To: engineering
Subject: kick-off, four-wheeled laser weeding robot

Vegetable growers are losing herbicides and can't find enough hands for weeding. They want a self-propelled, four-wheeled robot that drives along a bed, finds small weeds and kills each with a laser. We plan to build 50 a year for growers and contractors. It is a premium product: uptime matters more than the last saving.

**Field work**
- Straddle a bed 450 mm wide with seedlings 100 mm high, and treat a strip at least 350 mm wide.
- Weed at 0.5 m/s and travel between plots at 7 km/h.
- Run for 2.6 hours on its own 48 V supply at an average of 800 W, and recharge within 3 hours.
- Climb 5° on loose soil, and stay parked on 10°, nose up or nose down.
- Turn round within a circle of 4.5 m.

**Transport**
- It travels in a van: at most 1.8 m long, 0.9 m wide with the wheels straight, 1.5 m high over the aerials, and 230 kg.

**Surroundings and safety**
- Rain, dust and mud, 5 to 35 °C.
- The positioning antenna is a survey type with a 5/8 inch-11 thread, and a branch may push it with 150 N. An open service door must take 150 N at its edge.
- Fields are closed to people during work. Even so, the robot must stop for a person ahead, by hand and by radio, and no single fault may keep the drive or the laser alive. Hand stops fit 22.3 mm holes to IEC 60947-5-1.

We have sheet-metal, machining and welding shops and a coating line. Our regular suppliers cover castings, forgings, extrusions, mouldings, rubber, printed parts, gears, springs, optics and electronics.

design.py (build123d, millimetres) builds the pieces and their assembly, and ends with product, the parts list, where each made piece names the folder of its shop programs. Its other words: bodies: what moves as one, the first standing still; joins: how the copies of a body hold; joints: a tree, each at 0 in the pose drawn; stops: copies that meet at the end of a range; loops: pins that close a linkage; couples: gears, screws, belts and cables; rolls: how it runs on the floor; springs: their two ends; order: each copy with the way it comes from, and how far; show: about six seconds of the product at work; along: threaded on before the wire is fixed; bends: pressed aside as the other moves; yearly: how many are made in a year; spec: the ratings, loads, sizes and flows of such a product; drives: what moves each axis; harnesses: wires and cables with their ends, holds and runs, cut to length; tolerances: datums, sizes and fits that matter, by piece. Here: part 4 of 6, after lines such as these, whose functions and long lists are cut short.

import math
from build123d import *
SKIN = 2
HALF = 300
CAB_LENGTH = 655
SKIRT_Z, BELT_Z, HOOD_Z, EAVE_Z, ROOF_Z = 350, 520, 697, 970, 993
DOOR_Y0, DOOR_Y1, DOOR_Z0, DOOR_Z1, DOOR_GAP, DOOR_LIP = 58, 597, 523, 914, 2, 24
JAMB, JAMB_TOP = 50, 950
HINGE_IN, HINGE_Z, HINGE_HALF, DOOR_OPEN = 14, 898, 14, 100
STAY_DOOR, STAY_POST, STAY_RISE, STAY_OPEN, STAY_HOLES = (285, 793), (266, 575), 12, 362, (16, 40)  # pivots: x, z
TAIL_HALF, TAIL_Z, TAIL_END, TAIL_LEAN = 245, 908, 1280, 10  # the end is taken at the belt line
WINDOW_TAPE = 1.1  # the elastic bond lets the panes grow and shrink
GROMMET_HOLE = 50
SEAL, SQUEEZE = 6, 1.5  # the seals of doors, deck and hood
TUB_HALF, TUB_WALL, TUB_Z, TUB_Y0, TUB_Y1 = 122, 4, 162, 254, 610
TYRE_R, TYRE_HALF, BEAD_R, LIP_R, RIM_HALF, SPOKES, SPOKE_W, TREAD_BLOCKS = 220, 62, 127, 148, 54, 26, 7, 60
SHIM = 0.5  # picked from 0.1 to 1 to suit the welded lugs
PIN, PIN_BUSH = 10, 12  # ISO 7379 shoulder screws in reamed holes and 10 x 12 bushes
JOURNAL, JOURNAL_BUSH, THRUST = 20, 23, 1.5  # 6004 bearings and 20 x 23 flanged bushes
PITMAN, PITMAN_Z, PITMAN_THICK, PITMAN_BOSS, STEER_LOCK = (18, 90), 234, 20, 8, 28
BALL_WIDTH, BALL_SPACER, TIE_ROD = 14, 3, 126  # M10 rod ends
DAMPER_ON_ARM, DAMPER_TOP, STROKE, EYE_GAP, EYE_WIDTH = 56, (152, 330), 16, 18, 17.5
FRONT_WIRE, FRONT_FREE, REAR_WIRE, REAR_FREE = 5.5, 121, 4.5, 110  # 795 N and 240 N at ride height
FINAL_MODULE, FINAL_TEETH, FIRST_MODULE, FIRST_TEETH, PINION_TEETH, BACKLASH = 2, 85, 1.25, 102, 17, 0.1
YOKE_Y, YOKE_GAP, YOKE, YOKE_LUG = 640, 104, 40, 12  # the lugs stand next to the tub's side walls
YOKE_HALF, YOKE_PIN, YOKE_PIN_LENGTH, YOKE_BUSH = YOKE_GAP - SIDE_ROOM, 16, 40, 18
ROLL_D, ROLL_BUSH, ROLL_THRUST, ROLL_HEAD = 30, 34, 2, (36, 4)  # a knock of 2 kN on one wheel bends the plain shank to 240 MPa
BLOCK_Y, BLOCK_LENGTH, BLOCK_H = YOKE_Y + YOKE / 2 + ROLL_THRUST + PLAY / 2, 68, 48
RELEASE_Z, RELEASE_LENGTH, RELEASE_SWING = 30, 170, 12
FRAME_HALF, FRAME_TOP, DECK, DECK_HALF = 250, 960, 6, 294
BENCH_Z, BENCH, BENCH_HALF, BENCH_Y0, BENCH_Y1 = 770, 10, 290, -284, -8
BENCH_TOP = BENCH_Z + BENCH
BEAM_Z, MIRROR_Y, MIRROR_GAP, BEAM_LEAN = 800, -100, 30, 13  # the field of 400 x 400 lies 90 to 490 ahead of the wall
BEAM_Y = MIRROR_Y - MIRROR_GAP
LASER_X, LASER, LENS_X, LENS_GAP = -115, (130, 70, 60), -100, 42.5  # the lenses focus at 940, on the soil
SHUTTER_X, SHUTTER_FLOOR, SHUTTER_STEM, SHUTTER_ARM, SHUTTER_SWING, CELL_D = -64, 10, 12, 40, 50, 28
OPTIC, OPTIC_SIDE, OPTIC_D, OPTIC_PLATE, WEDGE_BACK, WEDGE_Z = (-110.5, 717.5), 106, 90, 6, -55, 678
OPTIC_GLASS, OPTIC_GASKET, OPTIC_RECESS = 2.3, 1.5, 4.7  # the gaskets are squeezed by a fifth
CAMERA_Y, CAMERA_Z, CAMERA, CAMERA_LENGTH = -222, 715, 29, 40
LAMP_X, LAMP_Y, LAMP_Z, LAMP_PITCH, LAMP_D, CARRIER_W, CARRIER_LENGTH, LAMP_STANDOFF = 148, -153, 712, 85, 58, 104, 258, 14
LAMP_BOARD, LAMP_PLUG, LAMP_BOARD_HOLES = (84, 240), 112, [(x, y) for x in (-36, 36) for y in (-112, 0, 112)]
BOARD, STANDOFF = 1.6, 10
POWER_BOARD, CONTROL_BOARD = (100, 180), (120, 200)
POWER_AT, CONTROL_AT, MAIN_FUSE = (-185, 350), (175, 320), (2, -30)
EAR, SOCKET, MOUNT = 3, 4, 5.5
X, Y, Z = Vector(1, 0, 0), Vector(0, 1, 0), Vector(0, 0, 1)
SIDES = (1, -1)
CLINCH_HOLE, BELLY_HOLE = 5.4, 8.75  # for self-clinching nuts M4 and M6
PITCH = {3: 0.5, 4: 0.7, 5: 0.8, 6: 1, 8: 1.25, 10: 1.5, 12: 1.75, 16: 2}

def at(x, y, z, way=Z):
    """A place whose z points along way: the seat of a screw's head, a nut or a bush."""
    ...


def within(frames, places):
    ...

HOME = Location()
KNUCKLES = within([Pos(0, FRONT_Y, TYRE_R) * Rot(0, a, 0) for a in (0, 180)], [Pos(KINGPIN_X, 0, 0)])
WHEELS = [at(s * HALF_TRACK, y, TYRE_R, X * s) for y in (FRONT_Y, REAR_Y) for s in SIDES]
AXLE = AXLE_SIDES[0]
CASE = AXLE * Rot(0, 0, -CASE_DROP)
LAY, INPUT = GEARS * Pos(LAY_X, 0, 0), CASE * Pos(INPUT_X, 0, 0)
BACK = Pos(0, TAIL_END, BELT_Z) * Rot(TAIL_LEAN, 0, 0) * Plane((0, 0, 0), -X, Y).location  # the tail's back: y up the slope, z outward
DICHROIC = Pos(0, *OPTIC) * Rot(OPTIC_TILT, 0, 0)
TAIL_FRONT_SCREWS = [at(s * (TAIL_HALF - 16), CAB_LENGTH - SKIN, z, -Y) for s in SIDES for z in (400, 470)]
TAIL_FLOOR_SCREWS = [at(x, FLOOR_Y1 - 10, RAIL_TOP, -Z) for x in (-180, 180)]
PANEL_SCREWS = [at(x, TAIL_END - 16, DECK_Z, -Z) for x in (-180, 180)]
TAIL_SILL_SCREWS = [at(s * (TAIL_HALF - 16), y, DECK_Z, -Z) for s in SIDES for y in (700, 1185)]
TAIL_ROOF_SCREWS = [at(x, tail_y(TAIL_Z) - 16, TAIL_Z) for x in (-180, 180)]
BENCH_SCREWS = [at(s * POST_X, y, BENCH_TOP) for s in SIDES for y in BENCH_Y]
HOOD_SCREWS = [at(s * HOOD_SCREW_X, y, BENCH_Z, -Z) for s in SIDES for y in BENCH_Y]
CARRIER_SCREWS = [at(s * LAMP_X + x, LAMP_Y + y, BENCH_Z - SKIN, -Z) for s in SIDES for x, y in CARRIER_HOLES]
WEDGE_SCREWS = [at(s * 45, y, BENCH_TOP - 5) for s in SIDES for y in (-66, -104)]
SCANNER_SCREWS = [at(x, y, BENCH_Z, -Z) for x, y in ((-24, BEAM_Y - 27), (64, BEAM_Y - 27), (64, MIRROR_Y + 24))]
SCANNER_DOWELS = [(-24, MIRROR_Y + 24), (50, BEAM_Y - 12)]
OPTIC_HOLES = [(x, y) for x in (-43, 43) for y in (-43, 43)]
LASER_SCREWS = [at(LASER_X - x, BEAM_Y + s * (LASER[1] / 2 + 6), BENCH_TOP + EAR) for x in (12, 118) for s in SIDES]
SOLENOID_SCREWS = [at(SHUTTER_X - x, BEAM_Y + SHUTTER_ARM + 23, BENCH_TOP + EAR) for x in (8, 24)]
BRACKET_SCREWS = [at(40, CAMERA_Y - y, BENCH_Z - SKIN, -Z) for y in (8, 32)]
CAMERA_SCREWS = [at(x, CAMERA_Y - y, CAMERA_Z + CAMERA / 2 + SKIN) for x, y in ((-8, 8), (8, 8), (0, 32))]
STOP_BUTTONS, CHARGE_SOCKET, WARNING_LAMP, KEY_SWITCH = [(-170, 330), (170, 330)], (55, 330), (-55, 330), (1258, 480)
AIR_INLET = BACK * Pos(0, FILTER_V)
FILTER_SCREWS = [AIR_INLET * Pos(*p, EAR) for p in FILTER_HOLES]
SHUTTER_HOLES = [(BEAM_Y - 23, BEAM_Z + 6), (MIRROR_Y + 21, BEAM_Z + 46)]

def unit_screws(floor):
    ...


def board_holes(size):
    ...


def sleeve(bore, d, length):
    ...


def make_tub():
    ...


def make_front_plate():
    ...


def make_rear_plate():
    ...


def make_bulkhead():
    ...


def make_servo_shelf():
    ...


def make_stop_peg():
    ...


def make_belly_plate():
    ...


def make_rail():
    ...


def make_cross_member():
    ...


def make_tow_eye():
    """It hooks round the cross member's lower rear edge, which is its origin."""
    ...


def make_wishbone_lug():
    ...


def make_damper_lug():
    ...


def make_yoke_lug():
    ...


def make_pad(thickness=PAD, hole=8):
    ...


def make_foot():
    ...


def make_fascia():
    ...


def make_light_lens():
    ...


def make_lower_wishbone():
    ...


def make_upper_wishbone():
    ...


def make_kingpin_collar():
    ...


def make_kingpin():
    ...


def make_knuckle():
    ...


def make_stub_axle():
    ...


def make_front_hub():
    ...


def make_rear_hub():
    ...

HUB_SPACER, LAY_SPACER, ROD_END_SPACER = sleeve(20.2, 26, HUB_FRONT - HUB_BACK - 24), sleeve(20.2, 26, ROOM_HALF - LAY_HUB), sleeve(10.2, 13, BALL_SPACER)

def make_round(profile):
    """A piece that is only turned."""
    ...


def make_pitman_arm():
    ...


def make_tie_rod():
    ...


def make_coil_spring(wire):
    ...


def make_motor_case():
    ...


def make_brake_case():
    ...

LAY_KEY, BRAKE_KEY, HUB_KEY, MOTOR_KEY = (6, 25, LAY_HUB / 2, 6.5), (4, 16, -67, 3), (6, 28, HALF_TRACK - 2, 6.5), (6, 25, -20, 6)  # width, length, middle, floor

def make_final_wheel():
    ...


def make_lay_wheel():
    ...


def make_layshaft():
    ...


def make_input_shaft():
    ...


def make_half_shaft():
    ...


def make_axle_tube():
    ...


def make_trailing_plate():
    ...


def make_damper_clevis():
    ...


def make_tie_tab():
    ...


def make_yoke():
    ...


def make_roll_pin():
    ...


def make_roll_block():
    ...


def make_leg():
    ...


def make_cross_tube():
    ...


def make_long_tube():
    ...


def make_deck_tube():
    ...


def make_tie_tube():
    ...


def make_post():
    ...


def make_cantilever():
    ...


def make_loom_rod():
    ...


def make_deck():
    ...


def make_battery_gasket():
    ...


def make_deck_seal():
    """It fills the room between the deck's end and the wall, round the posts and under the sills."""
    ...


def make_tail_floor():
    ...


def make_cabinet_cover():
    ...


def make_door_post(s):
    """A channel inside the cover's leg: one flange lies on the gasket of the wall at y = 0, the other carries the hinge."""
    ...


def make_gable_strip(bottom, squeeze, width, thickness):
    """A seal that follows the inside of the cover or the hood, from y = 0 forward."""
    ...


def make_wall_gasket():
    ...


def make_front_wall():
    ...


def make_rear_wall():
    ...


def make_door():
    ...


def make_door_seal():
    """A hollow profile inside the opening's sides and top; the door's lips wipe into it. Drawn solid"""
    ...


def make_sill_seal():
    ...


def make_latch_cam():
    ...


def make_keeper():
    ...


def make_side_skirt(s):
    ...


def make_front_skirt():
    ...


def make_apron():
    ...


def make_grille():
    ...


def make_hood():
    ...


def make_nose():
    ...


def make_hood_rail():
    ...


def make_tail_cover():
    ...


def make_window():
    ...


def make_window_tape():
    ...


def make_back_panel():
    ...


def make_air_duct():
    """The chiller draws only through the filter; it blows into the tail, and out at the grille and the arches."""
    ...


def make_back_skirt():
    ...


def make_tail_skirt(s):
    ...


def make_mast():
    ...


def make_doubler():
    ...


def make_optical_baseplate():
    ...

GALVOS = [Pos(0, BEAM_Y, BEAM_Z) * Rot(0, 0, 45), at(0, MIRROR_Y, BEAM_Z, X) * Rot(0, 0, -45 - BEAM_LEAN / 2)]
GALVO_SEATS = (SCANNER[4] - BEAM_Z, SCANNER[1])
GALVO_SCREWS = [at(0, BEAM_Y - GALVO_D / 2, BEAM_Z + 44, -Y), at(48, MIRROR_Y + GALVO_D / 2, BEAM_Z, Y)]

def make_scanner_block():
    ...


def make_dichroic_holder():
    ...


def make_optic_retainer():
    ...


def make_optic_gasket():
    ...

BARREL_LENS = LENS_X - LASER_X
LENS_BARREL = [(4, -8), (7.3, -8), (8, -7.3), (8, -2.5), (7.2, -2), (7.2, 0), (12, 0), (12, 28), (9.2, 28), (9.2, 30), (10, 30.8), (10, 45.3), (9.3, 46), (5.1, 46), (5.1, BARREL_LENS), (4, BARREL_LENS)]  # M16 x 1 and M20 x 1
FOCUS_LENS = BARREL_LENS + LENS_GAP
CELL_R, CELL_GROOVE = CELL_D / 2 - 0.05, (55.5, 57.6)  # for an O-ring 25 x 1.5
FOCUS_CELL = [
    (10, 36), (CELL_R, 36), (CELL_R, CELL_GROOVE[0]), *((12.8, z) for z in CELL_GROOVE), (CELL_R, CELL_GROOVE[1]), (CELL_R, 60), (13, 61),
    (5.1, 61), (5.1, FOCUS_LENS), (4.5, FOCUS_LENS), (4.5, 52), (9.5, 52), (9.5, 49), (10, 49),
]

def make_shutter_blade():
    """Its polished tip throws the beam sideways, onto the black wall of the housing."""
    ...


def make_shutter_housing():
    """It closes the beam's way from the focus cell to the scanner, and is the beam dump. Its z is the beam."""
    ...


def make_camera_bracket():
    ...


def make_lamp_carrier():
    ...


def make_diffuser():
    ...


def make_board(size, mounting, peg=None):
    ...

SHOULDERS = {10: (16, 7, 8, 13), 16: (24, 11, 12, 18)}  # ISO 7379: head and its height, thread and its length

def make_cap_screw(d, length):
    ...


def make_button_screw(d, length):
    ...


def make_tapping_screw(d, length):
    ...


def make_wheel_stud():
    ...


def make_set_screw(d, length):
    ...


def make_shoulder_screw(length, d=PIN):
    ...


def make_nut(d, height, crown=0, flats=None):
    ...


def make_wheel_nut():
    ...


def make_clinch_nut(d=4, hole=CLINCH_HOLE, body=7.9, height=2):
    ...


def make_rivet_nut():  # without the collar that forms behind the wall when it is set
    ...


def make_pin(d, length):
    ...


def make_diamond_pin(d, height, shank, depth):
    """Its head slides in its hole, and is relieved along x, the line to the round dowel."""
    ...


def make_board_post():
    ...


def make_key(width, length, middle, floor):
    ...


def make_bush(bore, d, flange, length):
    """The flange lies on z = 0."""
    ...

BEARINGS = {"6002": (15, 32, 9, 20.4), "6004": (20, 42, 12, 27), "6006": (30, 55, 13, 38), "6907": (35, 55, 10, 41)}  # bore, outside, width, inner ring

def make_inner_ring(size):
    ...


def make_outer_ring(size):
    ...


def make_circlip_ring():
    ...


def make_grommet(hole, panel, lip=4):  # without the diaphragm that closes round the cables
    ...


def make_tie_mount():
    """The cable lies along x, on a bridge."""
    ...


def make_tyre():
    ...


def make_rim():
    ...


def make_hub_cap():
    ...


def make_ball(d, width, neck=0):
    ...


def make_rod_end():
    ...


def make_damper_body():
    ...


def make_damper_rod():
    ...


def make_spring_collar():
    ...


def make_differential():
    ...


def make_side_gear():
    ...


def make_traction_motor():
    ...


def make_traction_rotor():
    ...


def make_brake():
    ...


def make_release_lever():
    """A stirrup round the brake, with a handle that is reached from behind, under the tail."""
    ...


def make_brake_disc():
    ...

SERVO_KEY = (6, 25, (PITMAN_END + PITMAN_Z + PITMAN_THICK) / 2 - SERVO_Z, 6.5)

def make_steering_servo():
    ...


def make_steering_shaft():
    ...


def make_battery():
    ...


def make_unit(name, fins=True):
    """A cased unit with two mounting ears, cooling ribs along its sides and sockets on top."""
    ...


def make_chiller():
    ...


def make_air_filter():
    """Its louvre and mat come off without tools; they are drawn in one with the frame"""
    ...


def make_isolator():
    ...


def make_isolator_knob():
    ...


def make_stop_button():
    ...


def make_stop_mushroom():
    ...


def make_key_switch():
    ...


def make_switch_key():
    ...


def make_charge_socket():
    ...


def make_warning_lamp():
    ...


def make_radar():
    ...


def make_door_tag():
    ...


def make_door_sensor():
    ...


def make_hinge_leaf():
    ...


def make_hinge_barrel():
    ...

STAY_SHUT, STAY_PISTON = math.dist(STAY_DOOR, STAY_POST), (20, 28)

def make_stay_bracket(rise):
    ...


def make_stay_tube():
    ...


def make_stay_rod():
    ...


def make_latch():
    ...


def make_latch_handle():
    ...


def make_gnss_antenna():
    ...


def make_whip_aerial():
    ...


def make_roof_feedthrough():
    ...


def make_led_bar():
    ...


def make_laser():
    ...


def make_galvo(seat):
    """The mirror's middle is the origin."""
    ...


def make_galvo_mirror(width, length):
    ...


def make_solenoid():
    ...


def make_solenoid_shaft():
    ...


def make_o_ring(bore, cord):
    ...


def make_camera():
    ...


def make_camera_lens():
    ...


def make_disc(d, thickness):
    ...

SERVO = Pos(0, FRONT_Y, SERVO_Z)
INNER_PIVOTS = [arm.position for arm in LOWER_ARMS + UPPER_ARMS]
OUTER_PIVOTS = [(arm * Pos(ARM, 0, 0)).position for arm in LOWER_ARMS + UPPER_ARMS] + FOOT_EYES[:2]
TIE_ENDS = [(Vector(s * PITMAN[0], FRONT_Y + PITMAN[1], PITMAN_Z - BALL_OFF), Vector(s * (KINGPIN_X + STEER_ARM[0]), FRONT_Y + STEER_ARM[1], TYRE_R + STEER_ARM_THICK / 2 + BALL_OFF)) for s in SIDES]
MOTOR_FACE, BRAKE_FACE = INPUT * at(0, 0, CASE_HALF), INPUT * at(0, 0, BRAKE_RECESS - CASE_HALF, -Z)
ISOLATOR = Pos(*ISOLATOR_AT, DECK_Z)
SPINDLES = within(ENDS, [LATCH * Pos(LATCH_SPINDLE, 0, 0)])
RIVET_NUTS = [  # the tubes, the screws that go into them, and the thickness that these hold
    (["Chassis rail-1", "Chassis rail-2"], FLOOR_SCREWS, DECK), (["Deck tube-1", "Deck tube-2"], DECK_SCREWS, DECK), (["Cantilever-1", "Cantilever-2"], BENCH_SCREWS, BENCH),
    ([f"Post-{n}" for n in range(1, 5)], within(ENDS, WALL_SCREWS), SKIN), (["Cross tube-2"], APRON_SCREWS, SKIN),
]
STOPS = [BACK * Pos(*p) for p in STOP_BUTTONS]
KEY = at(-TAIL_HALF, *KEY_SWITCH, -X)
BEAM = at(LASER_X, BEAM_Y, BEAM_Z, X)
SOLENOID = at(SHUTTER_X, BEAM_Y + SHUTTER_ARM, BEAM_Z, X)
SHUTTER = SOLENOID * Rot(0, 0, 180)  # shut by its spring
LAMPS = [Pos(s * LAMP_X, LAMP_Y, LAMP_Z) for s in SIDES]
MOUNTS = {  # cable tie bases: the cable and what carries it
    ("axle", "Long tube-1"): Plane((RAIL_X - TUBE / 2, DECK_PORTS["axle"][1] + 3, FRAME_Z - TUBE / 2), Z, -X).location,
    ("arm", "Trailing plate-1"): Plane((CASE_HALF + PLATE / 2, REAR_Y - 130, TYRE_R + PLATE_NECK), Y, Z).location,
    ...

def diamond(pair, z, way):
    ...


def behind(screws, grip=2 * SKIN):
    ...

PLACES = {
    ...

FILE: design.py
    "Hood nut": behind(HOOD_SCREWS, BENCH + SKIN),
    "Hood screw": HOOD_SCREWS,
    "Left tail skirt": [HOME],
    "Right tail skirt": [HOME],
    "Back skirt": [HOME],
    "Back panel": [HOME],
    "Tail cover": [HOME],
    "Window tape": [Pos(s * (TAIL_HALF - SKIN - WINDOW_TAPE / 2), 0, 0) for s in SIDES],
    "Tail window": [Pos(s * (TAIL_HALF - SKIN - WINDOW_TAPE - 1.5), 0, 0) for s in SIDES],
    "Tail nut": behind(TAIL_FRONT_SCREWS) + behind(TAIL_FLOOR_SCREWS, DECK + SKIN) + behind(PANEL_SCREWS + TAIL_ROOF_SCREWS + TAIL_SILL_SCREWS),
    "Tail screw": TAIL_FRONT_SCREWS + TAIL_FLOOR_SCREWS + PANEL_SCREWS + TAIL_ROOF_SCREWS + TAIL_SILL_SCREWS,
    "Emergency stop body": STOPS,
    "Emergency stop button": STOPS,
    "Charge socket": [BACK * Pos(*CHARGE_SOCKET)],
    "Warning lamp": [BACK * Pos(*WARNING_LAMP)],
    "Panel nut": behind([*STOPS, BACK * Pos(*CHARGE_SOCKET), BACK * Pos(*WARNING_LAMP)], SKIN),
    "Air filter": [AIR_INLET],
    "Filter nut": behind(FILTER_SCREWS, EAR + SKIN),
    "Filter screw": FILTER_SCREWS,
    "Key switch": [KEY],
    "Key switch key": [KEY],
    "Key switch nut": behind([KEY], SKIN),
    "Optical baseplate": [HOME],
    "Baseplate screw": BENCH_SCREWS,
    "Dichroic holder": [HOME],
    "Holder screw": WEDGE_SCREWS,
    "Optic gasket": [DICHROIC * Pos(0, 0, z) for z in (-OPTIC_RECESS, -OPTIC_GASKET)],
    "Dichroic plate": [DICHROIC * Pos(0, 0, -(OPTIC_RECESS + OPTIC_GLASS) / 2)],
    "Optic retainer": [DICHROIC],
    "Retainer screw": [DICHROIC * Pos(*p, OPTIC_PLATE) for p in OPTIC_HOLES],
    "Scanner block": [HOME],
    "Scanner dowel": [Pos(*SCANNER_DOWELS[0], BENCH_TOP - 8)],
    "Scanner diamond pin": [diamond(SCANNER_DOWELS, BENCH_TOP, Z)],
    "Scanner screw": SCANNER_SCREWS,
    "X galvo motor": GALVOS[:1],
    "X mirror rotor": GALVOS[:1],
    "Y galvo motor": GALVOS[1:],
    "Y mirror rotor": GALVOS[1:],
    "Galvo set screw": within(GALVO_SCREWS, [Pos(0, 0, 10)]),
    "Diode laser": [Pos(LASER_X, BEAM_Y, BENCH_TOP)],
    "Lens barrel": [BEAM],
    "Focus lock nut": [BEAM * at(0, 0, FOCUS_CELL[0][1], -Z)],
    "Focus cell": [BEAM],
    "Cell O-ring": [BEAM * Pos(0, 0, sum(CELL_GROOVE) / 2)],
    "Concave lens": [BEAM * Pos(0, 0, BARREL_LENS)],
    "Convex lens": [BEAM * Pos(0, 0, FOCUS_LENS)],
    "Shutter housing": [at(SHUTTER_X, BEAM_Y, BEAM_Z, X)],
    "Housing screw": [at(SHUTTER_X, *p, -X) for p in SHUTTER_HOLES],
    "Shutter solenoid": [SOLENOID],
    "Shutter solenoid rotor": [SHUTTER],
    "Shutter vane": [SHUTTER * Pos(0, 0, SHUTTER_STEM)],
    "Shutter screw": [SHUTTER * Pos(0, 0, SHUTTER_STEM + SKIN)],
    "Camera": [Pos(0, CAMERA_Y, CAMERA_Z)],
    "Camera lens": [at(0, CAMERA_Y, CAMERA_Z, Y)],
    "Camera bracket": [HOME],
    "Camera screw": CAMERA_SCREWS,
    "Lamp carrier": LAMPS,
    "Lamp standoff": within(LAMPS, [Pos(*p) for p in LAMP_BOARD_HOLES]),
    "Lamp diffuser": within(LAMPS, [Pos(0, k * LAMP_PITCH, SKIN) for k in (-1, 0, 1)]),
    "Lamp board": within(LAMPS, [Pos(0, 0, LAMP_STANDOFF + BOARD) * Rot(0, 180, 0)]),
    "Lamp board screw": within(LAMPS, [Pos(*p, LAMP_STANDOFF + BOARD) for p in LAMP_BOARD_HOLES]),
    "Head screw": CARRIER_SCREWS + BRACKET_SCREWS + LASER_SCREWS + SOLENOID_SCREWS + unit_screws(BENCH_TOP),
}


def placed(name, piece):
    return [place * piece for place in PLACES[name]]


if __name__ == "__main__":
    assembly = Compound(children=[
        *placed("Tub", make_tub()),  # Tub
        *placed("Front plate", make_front_plate()),  # Front plate
        *placed("Rear plate", make_rear_plate()),  # Rear plate
        *placed("Bulkhead", make_bulkhead()),  # Bulkhead
        *placed("Servo shelf", make_servo_shelf()),  # Servo shelf
        *placed("Steering stop", make_stop_peg()),  # Steering stop
        *placed("Chassis rail", make_rail()),  # Chassis rail
        *placed("Cross member", make_cross_member()),  # Cross member
        *placed("Tow eye", make_tow_eye()),  # Tow eye
        *placed("Wishbone lug", make_wishbone_lug()),  # Wishbone lug
        *placed("Damper lug", make_damper_lug()),  # Damper lug
        *placed("Yoke lug", make_yoke_lug()),  # Yoke lug
        *placed("Mounting pad", make_pad()),  # Mounting pad
        *placed("Belly plate", make_belly_plate()),  # Belly plate
        *placed("Belly nut", make_clinch_nut(6, BELLY_HOLE, 11, 4)),  # Belly nut
        *placed("Belly screw", make_button_screw(6, 14)),  # Belly screw
        *placed("Battery", make_battery()),  # Battery
        *placed("Battery screw", make_button_screw(6, 12)),  # Battery screw
        *placed("Battery gasket", make_battery_gasket()),  # Battery gasket
        *placed("Fascia", make_fascia()),  # Fascia
        *placed("Light lens", make_light_lens()),  # Light lens
        *placed("Daytime light", make_led_bar()),  # Daytime light
        *placed("Fascia screw", make_tapping_screw(4.2, 16)),  # Fascia screw
        *placed("Light grommet", make_grommet(20, TUB_WALL, 1.2)),  # Light grommet
        *placed("Safety radar", make_radar()),  # Safety radar
        *placed("Radar screw", make_button_screw(4, 20)),  # Radar screw
        *placed("Steering servo", make_steering_servo()),  # Steering servo
        *placed("Steering servo output", make_steering_shaft()),  # Steering servo output
        *placed("Servo screw", make_cap_screw(6, 16)),  # Servo screw
        *placed("Pitman key", make_key(*SERVO_KEY)),  # Pitman key
        *placed("Pitman arm", make_pitman_arm()),  # Pitman arm
        *placed("Pitman washer", make_round(sleeve(6.4, 30, 1.5))),  # Pitman washer
        *placed("Pitman screw, thread lock", make_cap_screw(6, 16)),  # Pitman screw, thread lock
        *placed("Pinch screw, thread lock", make_cap_screw(8, 40)),  # Pinch screw, thread lock
        *placed("Lower wishbone", make_lower_wishbone()),  # Lower wishbone
        *placed("Upper wishbone", make_upper_wishbone()),  # Upper wishbone
        *placed("Pivot bush", make_bush(PIN, PIN_BUSH, 18, 9)),  # Pivot bush
        *placed("Pivot shim", make_round(sleeve(PIN + 0.1, 16, SHIM))),  # Pivot shim
        *placed("Inner pivot screw", make_shoulder_screw(100)),  # Inner pivot screw
        *placed("Outer pivot screw", make_shoulder_screw(50)),  # Outer pivot screw
        *placed("Damper screw", make_shoulder_screw(30)),  # Damper screw
        *placed("Yoke screw, thread lock", make_shoulder_screw(YOKE_PIN_LENGTH, YOKE_PIN)),  # Yoke screw, thread lock
        *placed("Yoke bush", make_bush(YOKE_PIN, YOKE_BUSH, 24, 12)),  # Yoke bush
        *placed("Yoke shim", make_round(sleeve(YOKE_PIN + 0.1, 22, SHIM))),  # Yoke shim
        *placed("Pivot nut", make_nut(8, 6.8, 2.4)),  # Pivot nut
        *placed("Kingpin", make_kingpin()),  # Kingpin
        *placed("Kingpin collar", make_kingpin_collar()),  # Kingpin collar
        *placed("Knuckle", make_knuckle()),  # Knuckle
        *placed("Flanged bush", make_bush(JOURNAL, JOURNAL_BUSH, 30, 16.5)),  # Flanged bush
        *placed("Stub axle", make_stub_axle()),  # Stub axle
        *placed("Spring pin", make_round(sleeve(3.2, 5, 40))),  # Spring pin
        *placed("Front hub", make_front_hub()),  # Front hub
        *placed("Hub spacer", make_round(HUB_SPACER)),  # Hub spacer
        *placed("Hub seal", make_round(sleeve(25.8, 42, 7))),  # Hub seal
        *placed("Wheel bearing inner ring", make_inner_ring("6004")),  # Wheel bearing inner ring
        *placed("Wheel bearing outer ring", make_outer_ring("6004")),  # Wheel bearing outer ring
        *placed("Axle washer", make_round(sleeve(17, 30, 3))),  # Axle washer
        *placed("Axle nut", make_nut(16, 14.8, 4.8)),  # Axle nut
        *placed("Tie rod", make_tie_rod()),  # Tie rod
        *placed("Rod end", make_rod_end()),  # Rod end
        *placed("Rod end ball", make_ball(19.05, BALL_WIDTH)),  # Rod end ball
        *placed("Jam nut", make_nut(10, 5)),  # Jam nut
        *placed("Rod end spacer", make_round(ROD_END_SPACER)),  # Rod end spacer
        *placed("Rod end screw, thread lock", make_cap_screw(10, 35)),  # Rod end screw, thread lock
        *placed("Damper body", make_damper_body()),  # Damper body
        *placed("Damper rod", make_damper_rod()),  # Damper rod
        *placed("Damper ball", make_ball(16, EYE_WIDTH, 12.5)),  # Damper ball

        *placed("Front coil spring", make_coil_spring(FRONT_WIRE)),  # Front coil spring
        *placed("Rear coil spring", make_coil_spring(REAR_WIRE)),  # Rear coil spring
        *placed("Spring collar", make_spring_collar()),  # Spring collar
        *placed("Motor case", make_motor_case()),  # Motor case
        *placed("Brake case", make_brake_case()),  # Brake case
        *placed("Case dowel", make_pin(5, 16)),  # Case dowel
        *placed("Case diamond pin", make_diamond_pin(5, 10, 5, 10)),  # Case diamond pin
        *placed("Case screw", make_cap_screw(6, 60)),  # Case screw
        *placed("Input shaft", make_input_shaft()),  # Input shaft
        *placed("Input bearing inner ring", make_inner_ring("6002")),  # Input bearing inner ring
        *placed("Input bearing outer ring", make_outer_ring("6002")),  # Input bearing outer ring
        *placed("Quill bearing inner ring", make_inner_ring("6907")),  # Quill bearing inner ring
        *placed("Quill bearing outer ring", make_outer_ring("6907")),  # Quill bearing outer ring
        *placed("Input seal", make_round(sleeve(14.8, 26, 7))),  # Input seal
        *placed("Layshaft", make_layshaft()),  # Layshaft
        *placed("Lay wheel", make_lay_wheel()),  # Lay wheel
        *placed("Lay key", make_key(*LAY_KEY)),  # Lay key
        *placed("Lay spacer", make_round(LAY_SPACER)),  # Lay spacer
        *placed("Lay bearing inner ring", make_inner_ring("6004")),  # Lay bearing inner ring
        *placed("Lay bearing outer ring", make_outer_ring("6004")),  # Lay bearing outer ring
        *placed("Differential case", make_differential()),  # Differential case
        *placed("Side gear", make_side_gear()),  # Side gear
        *placed("Final wheel", make_final_wheel()),  # Final wheel
        *placed("Final wheel screw, thread lock", make_cap_screw(6, 20)),  # Final wheel screw, thread lock
        *placed("Differential bearing inner ring", make_inner_ring("6006")),  # Differential bearing inner ring
        *placed("Differential bearing outer ring", make_outer_ring("6006")),  # Differential bearing outer ring
        *placed("Traction motor", make_traction_motor()),  # Traction motor
        *placed("Traction motor rotor", make_traction_rotor()),  # Traction motor rotor
        *placed("Motor key", make_key(*MOTOR_KEY)),  # Motor key
        *placed("Motor screw", make_cap_screw(6, 20)),  # Motor screw
        *placed("Parking brake", make_brake()),  # Parking brake
        *placed("Brake disc", make_brake_disc()),  # Brake disc
        *placed("Brake release lever", make_release_lever()),  # Brake release lever
        *placed("Brake key", make_key(*BRAKE_KEY)),  # Brake key
        *placed("Brake screw", make_cap_screw(5, 60)),  # Brake screw
        *placed("Axle tube", make_axle_tube()),  # Axle tube
        *placed("Trailing plate", make_trailing_plate()),  # Trailing plate
        *placed("Damper clevis", make_damper_clevis()),  # Damper clevis
        *placed("Tie tab", make_tie_tab()),  # Tie tab
        *placed("Plate screw, thread lock", make_cap_screw(8, 20)),  # Plate screw, thread lock
        *placed("Swing yoke", make_yoke()),  # Swing yoke
        *placed("Roll pin", make_roll_pin()),  # Roll pin
        *placed("Roll block", make_roll_block()),  # Roll block
        *placed("Roll bush", make_bush(ROLL_D, ROLL_BUSH, 42, 26)),  # Roll bush
        *placed("Roll washer", make_round(sleeve(17, 50, 3))),  # Roll washer
        *placed("Half shaft", make_half_shaft()),  # Half shaft
        *placed("Bore circlip", make_circlip_ring()),  # Bore circlip
        *placed("Axle seal", make_round(sleeve(29.8, 42, 7))),  # Axle seal
        *placed("Hub key", make_key(*HUB_KEY)),  # Hub key
        *placed("Rear hub", make_rear_hub()),  # Rear hub
        *placed("Wheel stud", make_wheel_stud()),  # Wheel stud
        *placed("Rim", make_rim()),  # Rim
        *placed("Tyre", make_tyre()),  # Tyre
        *placed("Wheel nut", make_wheel_nut()),  # Wheel nut
        *placed("Hub cap", make_hub_cap()),  # Hub cap
        *placed("Frame foot", make_foot()),  # Frame foot
        *placed("Frame screw", make_cap_screw(8, 16)),  # Frame screw
        *placed("Frame pillar", make_leg()),  # Frame pillar
        *placed("Long tube", make_long_tube()),  # Long tube
        *placed("Cross tube", make_cross_tube()),  # Cross tube
        *placed("Deck tube", make_deck_tube()),  # Deck tube
        *placed("Post", make_post()),  # Post
        *placed("Tie tube", make_tie_tube()),  # Tie tube
        *placed("Cantilever", make_cantilever()),  # Cantilever
        *placed("Loom bar", make_loom_rod()),  # Loom bar
        *placed("Rivet nut", make_rivet_nut()),  # Rivet nut
        *placed("Deck", make_deck()),  # Deck
        *placed("Deck screw", make_button_screw(5, 20)),  # Deck screw
        *placed("Deck grommet", make_grommet(40, DECK)),  # Deck grommet
        *placed("Deck seal", make_deck_seal()),  # Deck seal
        *placed("Tail floor", make_tail_floor()),  # Tail floor
        *placed("Floor screw", make_button_screw(5, 20)),  # Floor screw
        *placed("Chiller", make_chiller()),  # Chiller
        *placed("Air duct", make_air_duct()),  # Air duct
        *placed("Duct screw", make_button_screw(4, 10)),  # Duct screw
        *placed("Laser driver", make_unit("Laser driver")),  # Laser driver
        *placed("Contactor A", make_unit("Contactor A", False)),  # Contactor A
        *placed("Contactor B", make_unit("Contactor B", False)),  # Contactor B
        *placed("24 V converter", make_unit("24 V converter")),  # 24 V converter
        *placed("12 V converter", make_unit("12 V converter")),  # 12 V converter
        *placed("Scanner converter", make_unit("Scanner converter")),  # Scanner converter
        *placed("Vision computer", make_unit("Vision computer")),  # Vision computer
        *placed("RTK receiver", make_unit("RTK receiver")),  # RTK receiver
        *placed("Radio receiver", make_unit("Radio receiver", False)),  # Radio receiver
        *placed("Tilt switch", make_unit("Tilt switch", False)),  # Tilt switch
        *placed("Braking resistor", make_unit("Braking resistor")),  # Braking resistor
        *placed("Traction driver", make_unit("Traction driver")),  # Traction driver
        *placed("Scanner driver", make_unit("Scanner driver")),  # Scanner driver
        *placed("Isolator", make_isolator()),  # Isolator
        *placed("Isolator knob", make_isolator_knob()),  # Isolator knob
        *placed("Unit screw", make_button_screw(4, 10)),  # Unit screw
        *placed("Tie mount", make_tie_mount()),  # Tie mount
        *placed("Board standoff", make_board_post()),  # Board standoff
        *placed("Power board", make_board(POWER_BOARD, board_holes(POWER_BOARD), MAIN_FUSE)),  # Power board
        *placed("Control board", make_board(CONTROL_BOARD, board_holes(CONTROL_BOARD))),  # Control board
        *placed("Board screw", make_cap_screw(3, 6)),  # Board screw
        *placed("Left skirt", make_side_skirt(1)),  # Left skirt
        *placed("Right skirt", make_side_skirt(-1)),  # Right skirt
        *placed("Front skirt", make_front_skirt()),  # Front skirt
        *placed("Door keeper", make_keeper()),  # Door keeper
        *placed("Door sensor", make_door_sensor()),  # Door sensor
        *placed("Door tag", make_door_tag()),  # Door tag
        *placed("Sill screw", make_button_screw(4, 10)),  # Sill screw
        *placed("Apron", make_apron()),  # Apron
        *placed("Grille", make_grille()),  # Grille
        *placed("Grille nut", make_clinch_nut()),  # Grille nut
        *placed("Grille screw", make_button_screw(4, 10)),  # Grille screw
        *placed("Front wall", make_front_wall()),  # Front wall
        *placed("Rear wall", make_rear_wall()),  # Rear wall
        *placed("Wall screw", make_button_screw(5, 16)),  # Wall screw
        *placed("Wall grommet", make_grommet(GROMMET_HOLE, SKIN)),  # Wall grommet
        *placed("Wall gasket", make_wall_gasket()),  # Wall gasket
        *placed("Cabinet cover", make_cabinet_cover()),  # Cabinet cover
        *placed("Door post A", make_door_post(1)),  # Door post A
        *placed("Door post B", make_door_post(-1)),  # Door post B
        *placed("Cover nut", make_clinch_nut()),  # Cover nut
        *placed("Cover screw", make_button_screw(4, 10)),  # Cover screw
        *placed("Door", make_door()),  # Door
        *placed("Door seal", make_door_seal()),  # Door seal
        *placed("Sill seal", make_sill_seal()),  # Sill seal
        *placed("Hinge leaf", make_hinge_leaf()),  # Hinge leaf
        *placed("Hinge barrel", make_hinge_barrel()),  # Hinge barrel
        *placed("Door screw", make_button_screw(4, 10)),  # Door screw
        *placed("Hinge nut", make_clinch_nut()),  # Hinge nut
        *placed("Hinge screw", make_button_screw(4, 10)),  # Hinge screw
        *placed("Stay head", make_stay_bracket(STAY_RISE)),  # Stay head
        *placed("Stay tube", make_stay_tube()),  # Stay tube
        *placed("Stay rod", make_stay_rod()),  # Stay rod
        *placed("Stay foot", make_stay_bracket(STAY_RISE + SKIN + DOOR_Y0 - JAMB)),  # Stay foot
        *placed("Stay stud", make_round([(0, 0), (2, 0), (2, 9.5), (1.55, 10), (0, 10)])),  # Stay stud
        *placed("Stay nut", make_nut(4, 3.2, 1.8)),  # Stay nut
        *placed("Latch", make_latch()),  # Latch
        *placed("Latch handle", make_latch_handle()),  # Latch handle
        *placed("Latch cam", make_latch_cam()),  # Latch cam
        *placed("Cam screw", make_button_screw(4, 10)),  # Cam screw
        *placed("Cam washer", make_round(sleeve(4.3, 12, 1))),  # Cam washer
        *placed("Latch screw", make_button_screw(4, 8)),  # Latch screw
        *placed("Antenna mast", make_mast()),  # Antenna mast
        *placed("Mast doubler", make_doubler()),  # Mast doubler
        *placed("Mast sealing washer", make_round(sleeve(8.7, 14, 1))),  # Mast sealing washer
        *placed("Mast screw", make_cap_screw(8, 20)),  # Mast screw
        *placed("GNSS antenna", make_gnss_antenna()),  # GNSS antenna
        *placed("Whip aerial", make_whip_aerial()),  # Whip aerial
        *placed("Roof feed-through", make_roof_feedthrough()),  # Roof feed-through
        *placed("Aerial nut", make_nut(10, 5)),  # Aerial nut
        *placed("Hood", make_hood()),  # Hood
        *placed("Hood seal", make_gable_strip(HOOD_Z, SQUEEZE, SEAL, SEAL)),  # Hood seal
        *placed("Nose", make_nose()),  # Nose
        *placed("Hood rail", make_hood_rail()),  # Hood rail
        *placed("Hood nut", make_clinch_nut()),  # Hood nut
        *placed("Hood screw", make_cap_screw(4, 16)),  # Hood screw
        *placed("Left tail skirt", make_tail_skirt(1)),  # Left tail skirt
        *placed("Right tail skirt", make_tail_skirt(-1)),  # Right tail skirt
        *placed("Back skirt", make_back_skirt()),  # Back skirt
        *placed("Back panel", make_back_panel()),  # Back panel
        *placed("Tail cover", make_tail_cover()),  # Tail cover
        *placed("Window tape", make_window_tape()),  # Window tape
        *placed("Tail window", make_window()),  # Tail window
        *placed("Tail nut", make_clinch_nut()),  # Tail nut
        *placed("Tail screw", make_button_screw(4, 10)),  # Tail screw
        *placed("Emergency stop body", make_stop_button()),  # Emergency stop body
        *placed("Emergency stop button", make_stop_mushroom()),  # Emergency stop button
        *placed("Charge socket", make_charge_socket()),  # Charge socket
        *placed("Warning lamp", make_warning_lamp()),  # Warning lamp
        *placed("Panel nut", make_nut(22, 6, flats=27)),  # Panel nut
        *placed("Air filter", make_air_filter()),  # Air filter
        *placed("Filter nut", make_clinch_nut()),  # Filter nut
        *placed("Filter screw", make_button_screw(4, 10)),  # Filter screw
        *placed("Key switch", make_key_switch()),  # Key switch
        *placed("Key switch key", make_switch_key()),  # Key switch key
        *placed("Key switch nut", make_nut(16, 3, flats=19)),  # Key switch nut
        *placed("Optical baseplate", make_optical_baseplate()),  # Optical baseplate
        *placed("Baseplate screw", make_cap_screw(5, 25)),  # Baseplate screw
        *placed("Dichroic holder", make_dichroic_holder()),  # Dichroic holder
        *placed("Holder screw", make_cap_screw(4, 12)),  # Holder screw
        *placed("Optic gasket", make_optic_gasket()),  # Optic gasket
        *placed("Dichroic plate", make_disc(OPTIC_D, OPTIC_GLASS)),  # Dichroic plate
        *placed("Optic retainer", make_optic_retainer()),  # Optic retainer
        *placed("Retainer screw", make_cap_screw(4, 12)),  # Retainer screw
        *placed("Scanner block", make_scanner_block()),  # Scanner block
        *placed("Scanner dowel", make_pin(6, 16)),  # Scanner dowel
        *placed("Scanner diamond pin", make_diamond_pin(8, 10, 6, 9)),  # Scanner diamond pin
        *placed("Scanner screw", make_cap_screw(5, 20)),  # Scanner screw
        *placed("X galvo motor", make_galvo(GALVO_SEATS[0])),  # X galvo motor
        *placed("X mirror rotor", make_galvo_mirror(16, 20)),  # X mirror rotor
        *placed("Y galvo motor", make_galvo(GALVO_SEATS[1])),  # Y galvo motor
        *placed("Y mirror rotor", make_galvo_mirror(22, 38)),  # Y mirror rotor
        *placed("Galvo set screw", make_set_screw(8, 10)),  # Galvo set screw
        *placed("Diode laser", make_laser()),  # Diode laser
        *placed("Lens barrel", make_round(LENS_BARREL)),  # Lens barrel
        *placed("Focus lock nut", make_nut(20, 3, flats=24)),  # Focus lock nut
        *placed("Focus cell", make_round(FOCUS_CELL)),  # Focus cell
        *placed("Cell O-ring", make_o_ring(25, 1.5)),  # Cell O-ring
        *placed("Concave lens", make_disc(10, 1.5)),  # Concave lens
        *placed("Convex lens", make_disc(10, 1.9)),  # Convex lens
        *placed("Shutter housing", make_shutter_housing()),  # Shutter housing
        *placed("Housing screw", make_cap_screw(4, 40)),  # Housing screw
        *placed("Shutter solenoid", make_solenoid()),  # Shutter solenoid
        *placed("Shutter solenoid rotor", make_solenoid_shaft()),  # Shutter solenoid rotor
        *placed("Shutter vane", make_shutter_blade()),  # Shutter vane
        *placed("Shutter screw", make_cap_screw(3, 6)),  # Shutter screw
        *placed("Camera", make_camera()),  # Camera
        *placed("Camera lens", make_camera_lens()),  # Camera lens
        *placed("Camera bracket", make_camera_bracket()),  # Camera bracket
        *placed("Camera screw", make_cap_screw(3, 6)),  # Camera screw
        *placed("Lamp carrier", make_lamp_carrier()),  # Lamp carrier
        *placed("Lamp standoff", make_round(sleeve(3, 4.2, LAMP_STANDOFF))),  # Lamp standoff
        *placed("Lamp diffuser", make_diffuser()),  # Lamp diffuser
        *placed("Lamp board", make_board(LAMP_BOARD, LAMP_BOARD_HOLES)),  # Lamp board
        *placed("Lamp board screw", make_cap_screw(3, 6)),  # Lamp board screw
        *placed("Head screw", make_button_screw(4, 10)),  # Head screw
    ])


# The product

STEEL, C45, TOUGH, GEAR_STEEL, FREE_CUTTING = "mild steel S235", "steel C45", "alloy steel 42CrMo4", "case-hardening steel 16MnCr5", "free-cutting steel 11SMnPb30"
SHEET, ALLOY, STRONG_ALLOY = "aluminium 5052-H32", "aluminium 6061-T6", "aluminium 7075-T6"
WHITE, RED, GREY, BLACK, ANODISED, ZINC = "#f2f0ee paint", "#d8281e paint", "#5e606a paint", "black paint", "black anodised aluminium", "zinc steel"
BLACK_ZINC = "blackened steel"  # zinc with a black passivate
BATTERY_UNIT = "lithium battery pack 48 V 50 Ah, 2400 Wh, in an aluminium case, IP65, with BMS protection, thermistor, 60 A fuse and a charge port fused at 25 A"
SERVO_UNIT = "integrated servo motor 48 V 200 W, 0.64 N m, with size 80 planetary reducer 50:1, absolute output encoder and CAN, IP65"
MOTOR_UNIT = "brushless servo motor 48 V 1200 W, 4 N m, 3000 rpm, 80 mm flange, keyed shaft 19 x 35, with encoder, IP65"
BRAKE_UNIT = "enclosed spring-applied brake 5 N m, 24 V, IP65, bore 11, 103 x 50, with sealed flange and locking hand release"
DIFFERENTIAL_UNIT = "open bevel differential gearbox 300 N m, 18-tooth splines"
DAMPER_UNIT = "coil-over oil damper 164 mm, stroke 32, spherical eyes 10 mm, internal buffers"
ROD_END_UNIT = "sealed rod end bearing, M10 male, PTFE-lined, 14 kN static"
WHEEL_UNIT = "alloy wheel 10 x 3.5, 4 x 100, with tubeless pneumatic tyre 130/70-10, 240 kg"
CONTACTOR = "DC contactor 60 V 80 A, coil 24 V 4 W, with mirror contact"
ISOLATOR_UNIT = "battery isolator switch 60 V 100 A, with detents"
HINGE_UNIT = "concealed torque hinge 2 N m"
STAY_UNIT = "telescopic friction lid stay 216 to 362 mm, 40 N, with end stop and brackets"
LATCH_UNIT = "flush quarter-turn panel latch 108 x 32, with detents"
STOP_UNIT = "IP67 emergency stop switch for a 22 mm hole, mushroom head, two NC contacts"
KEY_UNIT = "key switch 16 mm, 3 positions (off, drive, weed), 3 poles, 24 V 3 A"
GALVO_UNIT = "moving-magnet galvanometer motor 15 V, 0.02 N m, 10 mm beam, with optical position encoder"
SOLENOID_UNIT = "rotary solenoid actuator 24 V 4 W, 50 degrees, 0.02 N m, spring return, with a position contact at each end"


def thread(d, z0, z1, pitch=None, male=True):
    return {"male": male, "d": d, "pitch": pitch or PITCH[d], "from": [0, 0, z0], "to": [0, 0, z1]}


def nuts(d, places, depth):
    return [{"male": False, "d": d, "pitch": PITCH[d], "from": p.position, "to": (p * Pos(0, 0, -depth)).position} for p in places]


def made(folder, material, finish, **more):
    return {"folder": folder, "material": material, "finish": finish, **more}


def bought(name, grams, finish, material="aluminium", **more):
    return {"bought": name, "grams": grams, "finish": finish, "material": material, **more}


def shoulder_screw(length, grams, d=PIN):
    size, tip = SHOULDERS[d][2:]
    return bought(f"shoulder screw {d} x {length}, M{size}, ISO 7379, 12.9, zinc flake", grams, ZINC, "alloy steel 12.9", threads=[thread(size, -length, -length - tip)])


def bush(size, grams):
    return bought(f"flanged composite bush {size}", grams, "tin-plated steel", "steel with bronze and PTFE lining")


def sealed_bearing(size, grams):
    return bought("ball bearing {}-2RS, {} x {} x {}".format(size, *BEARINGS[size]), grams, "steel", "bearing steel")


def some(name, *numbers):
    """The named copies of a piece, or all of them."""
    return [f"{name}-{k}" for k in numbers or range(1, len(PLACES[name]) + 1)]


def share(name, k, of=2):
    """The copies that belong to side, wheel or corner k."""
    each = len(PLACES[name]) // of
    return some(name)[k * each:(k + 1) * each]


def place_of(copy):
    name, _, number = copy.rpartition("-")
    return PLACES[name][int(number) - 1]


def axis_of(place):
    return Plane(place).z_dir


def put(copies, way=None, travel=60):
    """way: a direction, or a list of moves from the copies' place outward."""
    step = {"put": [copies] if isinstance(copies, str) else copies}
    if isinstance(way, list):
        return [step | {"path": way}]
    return [step | {"from": way, "travel": travel} if way is not None else step]


def fit(copies, travel=30, sense=1):
    """Copies that go in along their own axes: one step for each direction."""
    ways = {}
    for copy in copies:
        ways.setdefault(tuple(round(v * sense, 4) + 0 for v in axis_of(place_of(copy))), []).append(copy)
    return [step for way, batch in ways.items() for step in put(batch, way, travel)]


def group(name, way, travel, *steps):
    """A sub-assembly that is built on the bench and then put in."""
    return [{"group": name, "steps": [step for batch in steps for step in batch]}, *put("@" + name, way, travel)]


def bearing(name, number, travel=30):
    rings = [f"{name} {ring} ring-{number}" for ring in ("outer", "inner")]
    return put(rings, axis_of(place_of(rings[0])), travel)


def joined(kind, base, copies):
    return [[copy, base, kind] for copy in copies]


def joint(kind, name, on, moves, point, axis, span=None, **more):
    return {"name": name, "type": kind, "on": on, "moves": moves, "at": point, "axis": axis, **({"range": span} if span else {}), **more}


NAMES, WALLS = ("left", "right"), ("Front wall-1", "Rear wall-1")
CORNERS = [f"{end} {side}" for end in ("front", "rear") for side in NAMES]
COILS = some("Front coil spring") + some("Rear coil spring")
WISHBONE_SWING, AXLE_BOUNCE, AXLE_ROLL = [-17.2, 16.5], [-6, 6], [-5, 5]
REARWARD = Plane(CASE).x_dir

bodies = {
    "chassis": ["Tub-1"],
    "pitman": [
        "Pitman arm-1", "Steering servo output-1", "Pitman key-1", "Pitman washer-1", "Pitman screw, thread lock-1", "Pinch screw, thread lock-1",
        *some("Rod end ball", 1, 3), *some("Rod end spacer", 1, 3, 5, 7), *some("Rod end screw, thread lock", 1, 3),
    ],
    "yoke": ["Swing yoke-1", "Roll pin-1", "Roll washer-1", "Axle nut-5", *some("Yoke screw, thread lock"), *some("Yoke shim")],
    "axle": [
        *(c for n in ("Motor case", "Brake case", "Case dowel", "Case diamond pin", "Case screw", "Input bearing outer ring", "Quill bearing outer ring", "Lay bearing outer ring", "Differential bearing outer ring", "Traction motor", "Motor screw") for c in some(n)),
        *(c for n in ("Parking brake", "Brake screw", "Input seal", "Axle tube", "Trailing plate", "Damper clevis", "Tie tab", "Plate screw, thread lock", "Roll block", "Bore circlip", "Axle seal") for c in some(n)),
        *some("Roll bush"), *some("Wheel bearing outer ring", 5, 6), *some("Damper screw", 5, 6), *some("Damper ball", 5, 7), "Tie mount-2",
    ],
    "differential": ["Differential case-1", "Final wheel-1", *some("Final wheel screw, thread lock"), *some("Differential bearing inner ring")],
    "layshaft": ["Layshaft-1", "Lay wheel-1", "Lay key-1", "Lay spacer-1", *some("Lay bearing inner ring")],
    "traction rotor": ["Input shaft-1", "Traction motor rotor-1", "Motor key-1", "Brake disc-1", "Brake key-1", "Input bearing inner ring-1", "Quill bearing inner ring-1"],
    "brake release": ["Brake release lever-1"],
    "mirror x": ["X mirror rotor-1"],
    "mirror y": ["Y mirror rotor-1"],
    "shutter": ["Shutter solenoid rotor-1", "Shutter vane-1", "Shutter screw-1"],
    "isolator knob": ["Isolator knob-1"],
    "key": ["Key switch key-1"],
}
joints = [
    joint("hinge", "steering", "chassis", "pitman", SERVO.position, Z, [-STEER_LOCK, STEER_LOCK]),
    joint("hinge", "axle bounce", "chassis", "yoke", (0, YOKE_Y, TYRE_R), X, AXLE_BOUNCE),
    joint("hinge", "axle roll", "yoke", "axle", (0, BLOCK_Y + BLOCK_LENGTH / 2, TYRE_R), Y, AXLE_ROLL),
    joint("hinge", "traction", "axle", "differential", AXLE.position, X),
    joint("hinge", "layshaft", "axle", "layshaft", LAY.position, X),
    joint("hinge", "traction rotor", "axle", "traction rotor", INPUT.position, X),
    joint("hinge", "brake release", "axle", "brake release", (BRAKE_FACE * Pos(0, 0, RELEASE_Z)).position, -Plane(BRAKE_FACE).y_dir, [0, RELEASE_SWING], holds_by=["Parking brake-1", "Brake release lever-1"]),
    joint("hinge", "mirror x", "chassis", "mirror x", GALVOS[0].position, Z, [-20, 20]),  # both mirrors cover the field within 7 degrees; outside the field the laser stays off
    joint("hinge", "mirror y", "chassis", "mirror y", GALVOS[1].position, X, [-20, 20]),
    joint("hinge", "shutter", "chassis", "shutter", SOLENOID.position, -X, [0, SHUTTER_SWING]),
    joint("hinge", "isolator", "chassis", "isolator knob", ISOLATOR.position, Z, [0, 90], holds_by=["Isolator-1", "Isolator knob-1"]),
    joint("hinge", "key", "chassis", "key", KEY.position, X, [0, 90], holds_by=["Key switch-1", "Key switch key-1"]),
]
couples = [
    {"follows": "layshaft", "drive": "traction", "ratio": -FINAL_TEETH / PINION_TEETH, "between": ["Layshaft-1", "Final wheel-1"]},
    {"follows": "traction rotor", "drive": "layshaft", "ratio": -FIRST_TEETH / PINION_TEETH, "between": ["Input shaft-1", "Lay wheel-1"]},
]
loops, springs, stops = [], [], []
# Steel is MAG welded, aluminium TIG welded and dressed. Lenses, door tags and the mast doubler are bonded with epoxy; seals, tie mounts and the light bar with their own tape.
# The light lens and the lamp diffusers lie on a 1 mm bead of neutral silicone, which is drawn without thickness
# Bushes, dowels, spring pins, seals, wheel studs and self-clinching parts are sold oversize or knurled, and are drawn at the size of their holes
joins = [
    *joined("weld", "Tub-1", ["Front plate-1", "Rear plate-1", "Bulkhead-1", "Servo shelf-1", *some("Chassis rail"), *some("Wishbone lug")]),
    *joined("weld", "Rear plate-1", some("Yoke lug")),
    *joined("weld", "Servo shelf-1", some("Steering stop")),
    ["Tow eye-1", "Cross member-1", "weld"],
    ["Pitman arm-1", "Steering servo output-1", "clamp"],
    *joined("glue", "Fascia-1", ["Light lens-1", "Daytime light-1"]),
    ["Roll pin-1", "Swing yoke-1", "press"],
    *joined("press", "Roll block-1", some("Roll bush")),
    *joined("press", "Tub-1", some("Belly nut")),
    *([nut, tube, "crimp"] for nut, tube in zip(some("Rivet nut"), (tube for tubes, screws, _ in RIVET_NUTS for tube in tubes for _ in screws[::len(tubes)]))),  # upset behind the wall
    *joined("press", "Motor case-1", ["Case dowel-1", "Case diamond pin-1"]),
    ["Input seal-1", "Brake case-1", "press"],
    *joined("press", "Input shaft-1", ["Input bearing inner ring-1", "Quill bearing inner ring-1"]),
    *joined("press", "Layshaft-1", ["Lay wheel-1", *some("Lay bearing inner ring")]),
    *joined("press", "Differential case-1", some("Differential bearing inner ring")),
    *joined("weld", "Front skirt-1", ["Left skirt-1", "Right skirt-1"]),
    *joined("weld", "Back skirt-1", ["Left tail skirt-1", "Right tail skirt-1"]),
    *joined("weld", "Cabinet cover-1", some("Door post A") + some("Door post B")),
    *joined("weld", "Hood-1", ["Nose-1", *some("Hood rail")]),
    *joined("press", "Apron-1", some("Grille nut")),
    *joined("press", "Left tail skirt-1", some("Tail nut", 1, 2)),
    *joined("press", "Right tail skirt-1", some("Tail nut", 3, 4)),
    *joined("press", "Back skirt-1", some("Tail nut", 5, 6)),
    *joined("press", "Back panel-1", some("Tail nut", 7, 8, 9, 10) + some("Filter nut")),
    *joined("press", "Tail cover-1", some("Tail nut", 11, 12, 13, 14)),
    *joined("glue", "Tail cover-1", some("Window tape")),
    *([f"Tail window-{n}", f"Window tape-{n}", "glue"] for n in (1, 2)),
    *joined("press", "Optical baseplate-1", ["Scanner dowel-1", "Scanner diamond pin-1"]),
    ["Mast doubler-1", "Cabinet cover-1", "glue"],
    ["Battery gasket-1", "Battery-1", "glue"],
    ["Hood seal-1", "Front wall-1", "glue"],
    *([f"Tie mount-{n}", carrier, "glue"] for n, (_, carrier) in enumerate(MOUNTS, 1)),
    ["Concave lens-1", "Lens barrel-1", "glue"],
    ["Convex lens-1", "Focus cell-1", "glue"],
]
POST_NUTS = {post: some("Cover nut", c, c + 1) + some("Hinge nut", h, h + 1) + some("Stay stud", h + 8, h + 9) for post, c, h in (("Door post A-1", 1, 1), ("Door post B-1", 7, 3), ("Door post A-2", 5, 5), ("Door post B-2", 3, 7))}
for post, clinched in POST_NUTS.items():
    joins += joined("press", post, clinched)

for k, (side, s) in enumerate(zip(NAMES, SIDES)):
    n = k + 1
    lower, upper, kingpin, knuckle, rod, door, latch, button = (f"{side} {word}" for word in ("lower wishbone", "upper wishbone", "kingpin", "knuckle", "tie rod", "door", "latch", "stop button"))
    bodies |= {
        lower: [f"Lower wishbone-{n}", *some("Pivot bush")[4 * k:4 * n], f"Outer pivot screw-{n + 4}", f"Pivot nut-{n + 8}", f"Damper ball-{2 * k + 1}"],
        upper: [f"Upper wishbone-{n}", *some("Pivot bush")[8 + 4 * k:8 + 4 * n]],
        kingpin: [f"Kingpin-{n}", *share("Kingpin collar", k), *some("Outer pivot screw", n, n + 2), *some("Pivot nut", n + 4, n + 6)],
        knuckle: [*(f"{name}-{n}" for name in ("Knuckle", "Stub axle", "Spring pin", "Hub spacer", "Axle washer", "Axle nut")), *some("Flanged bush", 2 * k + 1, 2 * n), *some("Wheel bearing inner ring", 2 * k + 1, 2 * n),
                  *(f"{name}-{2 * n}" for name in ("Rod end ball", "Rod end spacer", "Rod end screw, thread lock")), f"Rod end spacer-{2 * n + 4}"],
        rod: [f"Tie rod-{n}", *share("Rod end", k), *share("Jam nut", k)],
        f"front {side} wheel": [f"Front hub-{n}", f"Hub seal-{n}", *some("Wheel bearing outer ring", 2 * k + 1, 2 * n)],
        f"rear {side} wheel": [*(f"{name}-{n}" for name in ("Rear hub", "Half shaft", "Hub key", "Side gear")), f"Wheel bearing inner ring-{n + 4}", f"Axle washer-{n + 2}", f"Axle nut-{n + 2}"],
        door: [f"Door-{n}", f"Door tag-{n}", f"Latch-{n}", *share("Hinge barrel", k), *share("Door screw", k), *share("Latch screw", k), *share("Stay head", k), *share("Stay stud", k, 4), *share("Stay nut", k, 4)],
        latch: [f"{name}-{n}" for name in ("Latch handle", "Latch cam", "Cam washer", "Cam screw")],
        button: [f"Emergency stop button-{n}"],
    }
    joints += [
        joint("hinge", f"{side} suspension", "chassis", lower, INNER_PIVOTS[k], -Y * s, WISHBONE_SWING),
        joint("hinge", upper, "chassis", upper, INNER_PIVOTS[k + 2], -Y * s, WISHBONE_SWING),
        joint("hinge", f"{side} kingpin tilt", lower, kingpin, OUTER_PIVOTS[k], Y * s, WISHBONE_SWING),
        joint("hinge", kingpin, kingpin, knuckle, KNUCKLES[k].position, Z),
        joint("ball", rod, "pitman", rod, TIE_ENDS[k][0], (TIE_ENDS[k][1] - TIE_ENDS[k][0]).normalized()),
        joint("hinge", f"front {side} wheel", knuckle, f"front {side} wheel", WHEELS[k].position, X),
        joint("hinge", f"rear {side} wheel", "axle", f"rear {side} wheel", WHEELS[k + 2].position, X),
        joint("hinge", door, "chassis", door, (s * (HALF - HINGE_IN), CAB_LENGTH / 2, HINGE_Z), -Y * s, [0, DOOR_OPEN], after={latch: 90}, holds_by=[f"Hinge leaf-{2 * n}", f"Hinge barrel-{2 * n}"]),
        joint("hinge", latch, door, latch, SPINDLES[k].position, -X * s, [0, 90], holds_by=[f"Latch-{n}", f"Latch handle-{n}"]),
        joint("slide", button, "chassis", button, STOPS[k].position, -axis_of(BACK), [0, 5], holds_by=[f"Emergency stop body-{n}", f"Emergency stop button-{n}"]),
    ]
    loops += [{"between": [upper, kingpin], "at": OUTER_PIVOTS[k + 2], "axis": Y}, {"between": [rod, knuckle], "type": "ball", "at": TIE_ENDS[k][1], "axis": Z}]
    couples += [{"follows": f"rear {side} wheel", "drive": "traction", "ratio": 1, "between": [f"Side gear-{n}", "Differential case-1"], "unit": True}]  # straight ahead; in a turn the two wheels differ
    stops += [{"joint": door, "at": 0, "between": [f"Door-{n}", f"Door keeper-{n}"]}, {"joint": door, "at": DOOR_OPEN, "between": [f"Stay tube-{2 * n}", f"Stay rod-{2 * n}"]}]
    for h in (2 * k + 1, 2 * n):
        stay, slider, plane = f"stay {h}", f"stay {h} rod", Plane(place_of(f"Stay tube-{h}"))
        foot = plane.origin + plane.x_dir * STAY_SHUT
        bodies |= {stay: [f"Stay tube-{h}"], slider: [f"Stay rod-{h}"]}
        joints += [joint("hinge", stay, door, stay, plane.origin, Y), joint("slide", slider, stay, slider, foot, plane.x_dir)]
        loops += [{"between": [slider, "chassis"], "at": foot, "axis": Y}]
    rail, ends = f"Chassis rail-{n}", some("Post", n, 4 - k)
    joins += [
        *joined("weld", rail, ["Front plate-1", "Cross member-1", *share("Mounting pad", k), *share("Damper lug", k, 4), *share("Damper lug", k + 2, 4)]),
        *joined("press", f"Lower wishbone-{n}", bodies[lower][1:5]),
        *joined("press", f"Upper wishbone-{n}", bodies[upper][1:]),
        [f"Yoke bush-{n}", f"Yoke lug-{n}", "press"],
        *joined("press", f"Knuckle-{n}", [f"Stub axle-{n}", f"Spring pin-{n}", *some("Flanged bush", 2 * k + 1, 2 * n)]),
        *joined("press", f"Front hub-{n}", [f"Hub seal-{n}", *some("Wheel bearing outer ring", 2 * k + 1, 2 * n)]),
        *joined("weld", f"Axle tube-{n}", [f"Trailing plate-{n}", f"Damper clevis-{n}", f"Tie tab-{n}"]),
        *joined("press", f"Axle tube-{n}", [f"Wheel bearing outer ring-{n + 4}", f"Axle seal-{n}"]),
        *(j for p in (2 * k + 1, 2 * n) for j in joined("weld", f"Frame pillar-{p}", [f"Frame foot-{p}", f"Long tube-{n}"])),
        *joined("weld", f"Cross tube-{n}", [*some("Long tube", 1, 2), *some("Deck tube"), *share("Post", k)]),
        *(j for post in share("Post", k) for j in joined("weld", post, share("Tie tube", k))),
        *joined("weld", f"Long tube-{n + 2}", ends),
        [f"Cantilever-{n}", ends[0], "weld"],
        *joined("weld", f"Loom bar-{n}", some("Tie tube", 1, 3)),
        *joined("press", f"Door-{n}", share("Stay stud", k, 4)),
        *([f"{seal}-{n}", seat, "glue"] for seal, seat in (("Door seal", "Cabinet cover-1"), ("Sill seal", f"{side.capitalize()} skirt-1"), ("Deck seal", f"Cross tube-{n}"), ("Wall gasket", WALLS[k]), ("Door tag", f"Door-{n}"))),
        *joined("press", f"Hood rail-{n}", share("Hood nut", k)),
        *joined("press", f"Lamp carrier-{n}", share("Lamp standoff", k)),
        *joined("glue", f"Lamp carrier-{n}", share("Lamp diffuser", k)),
    ]
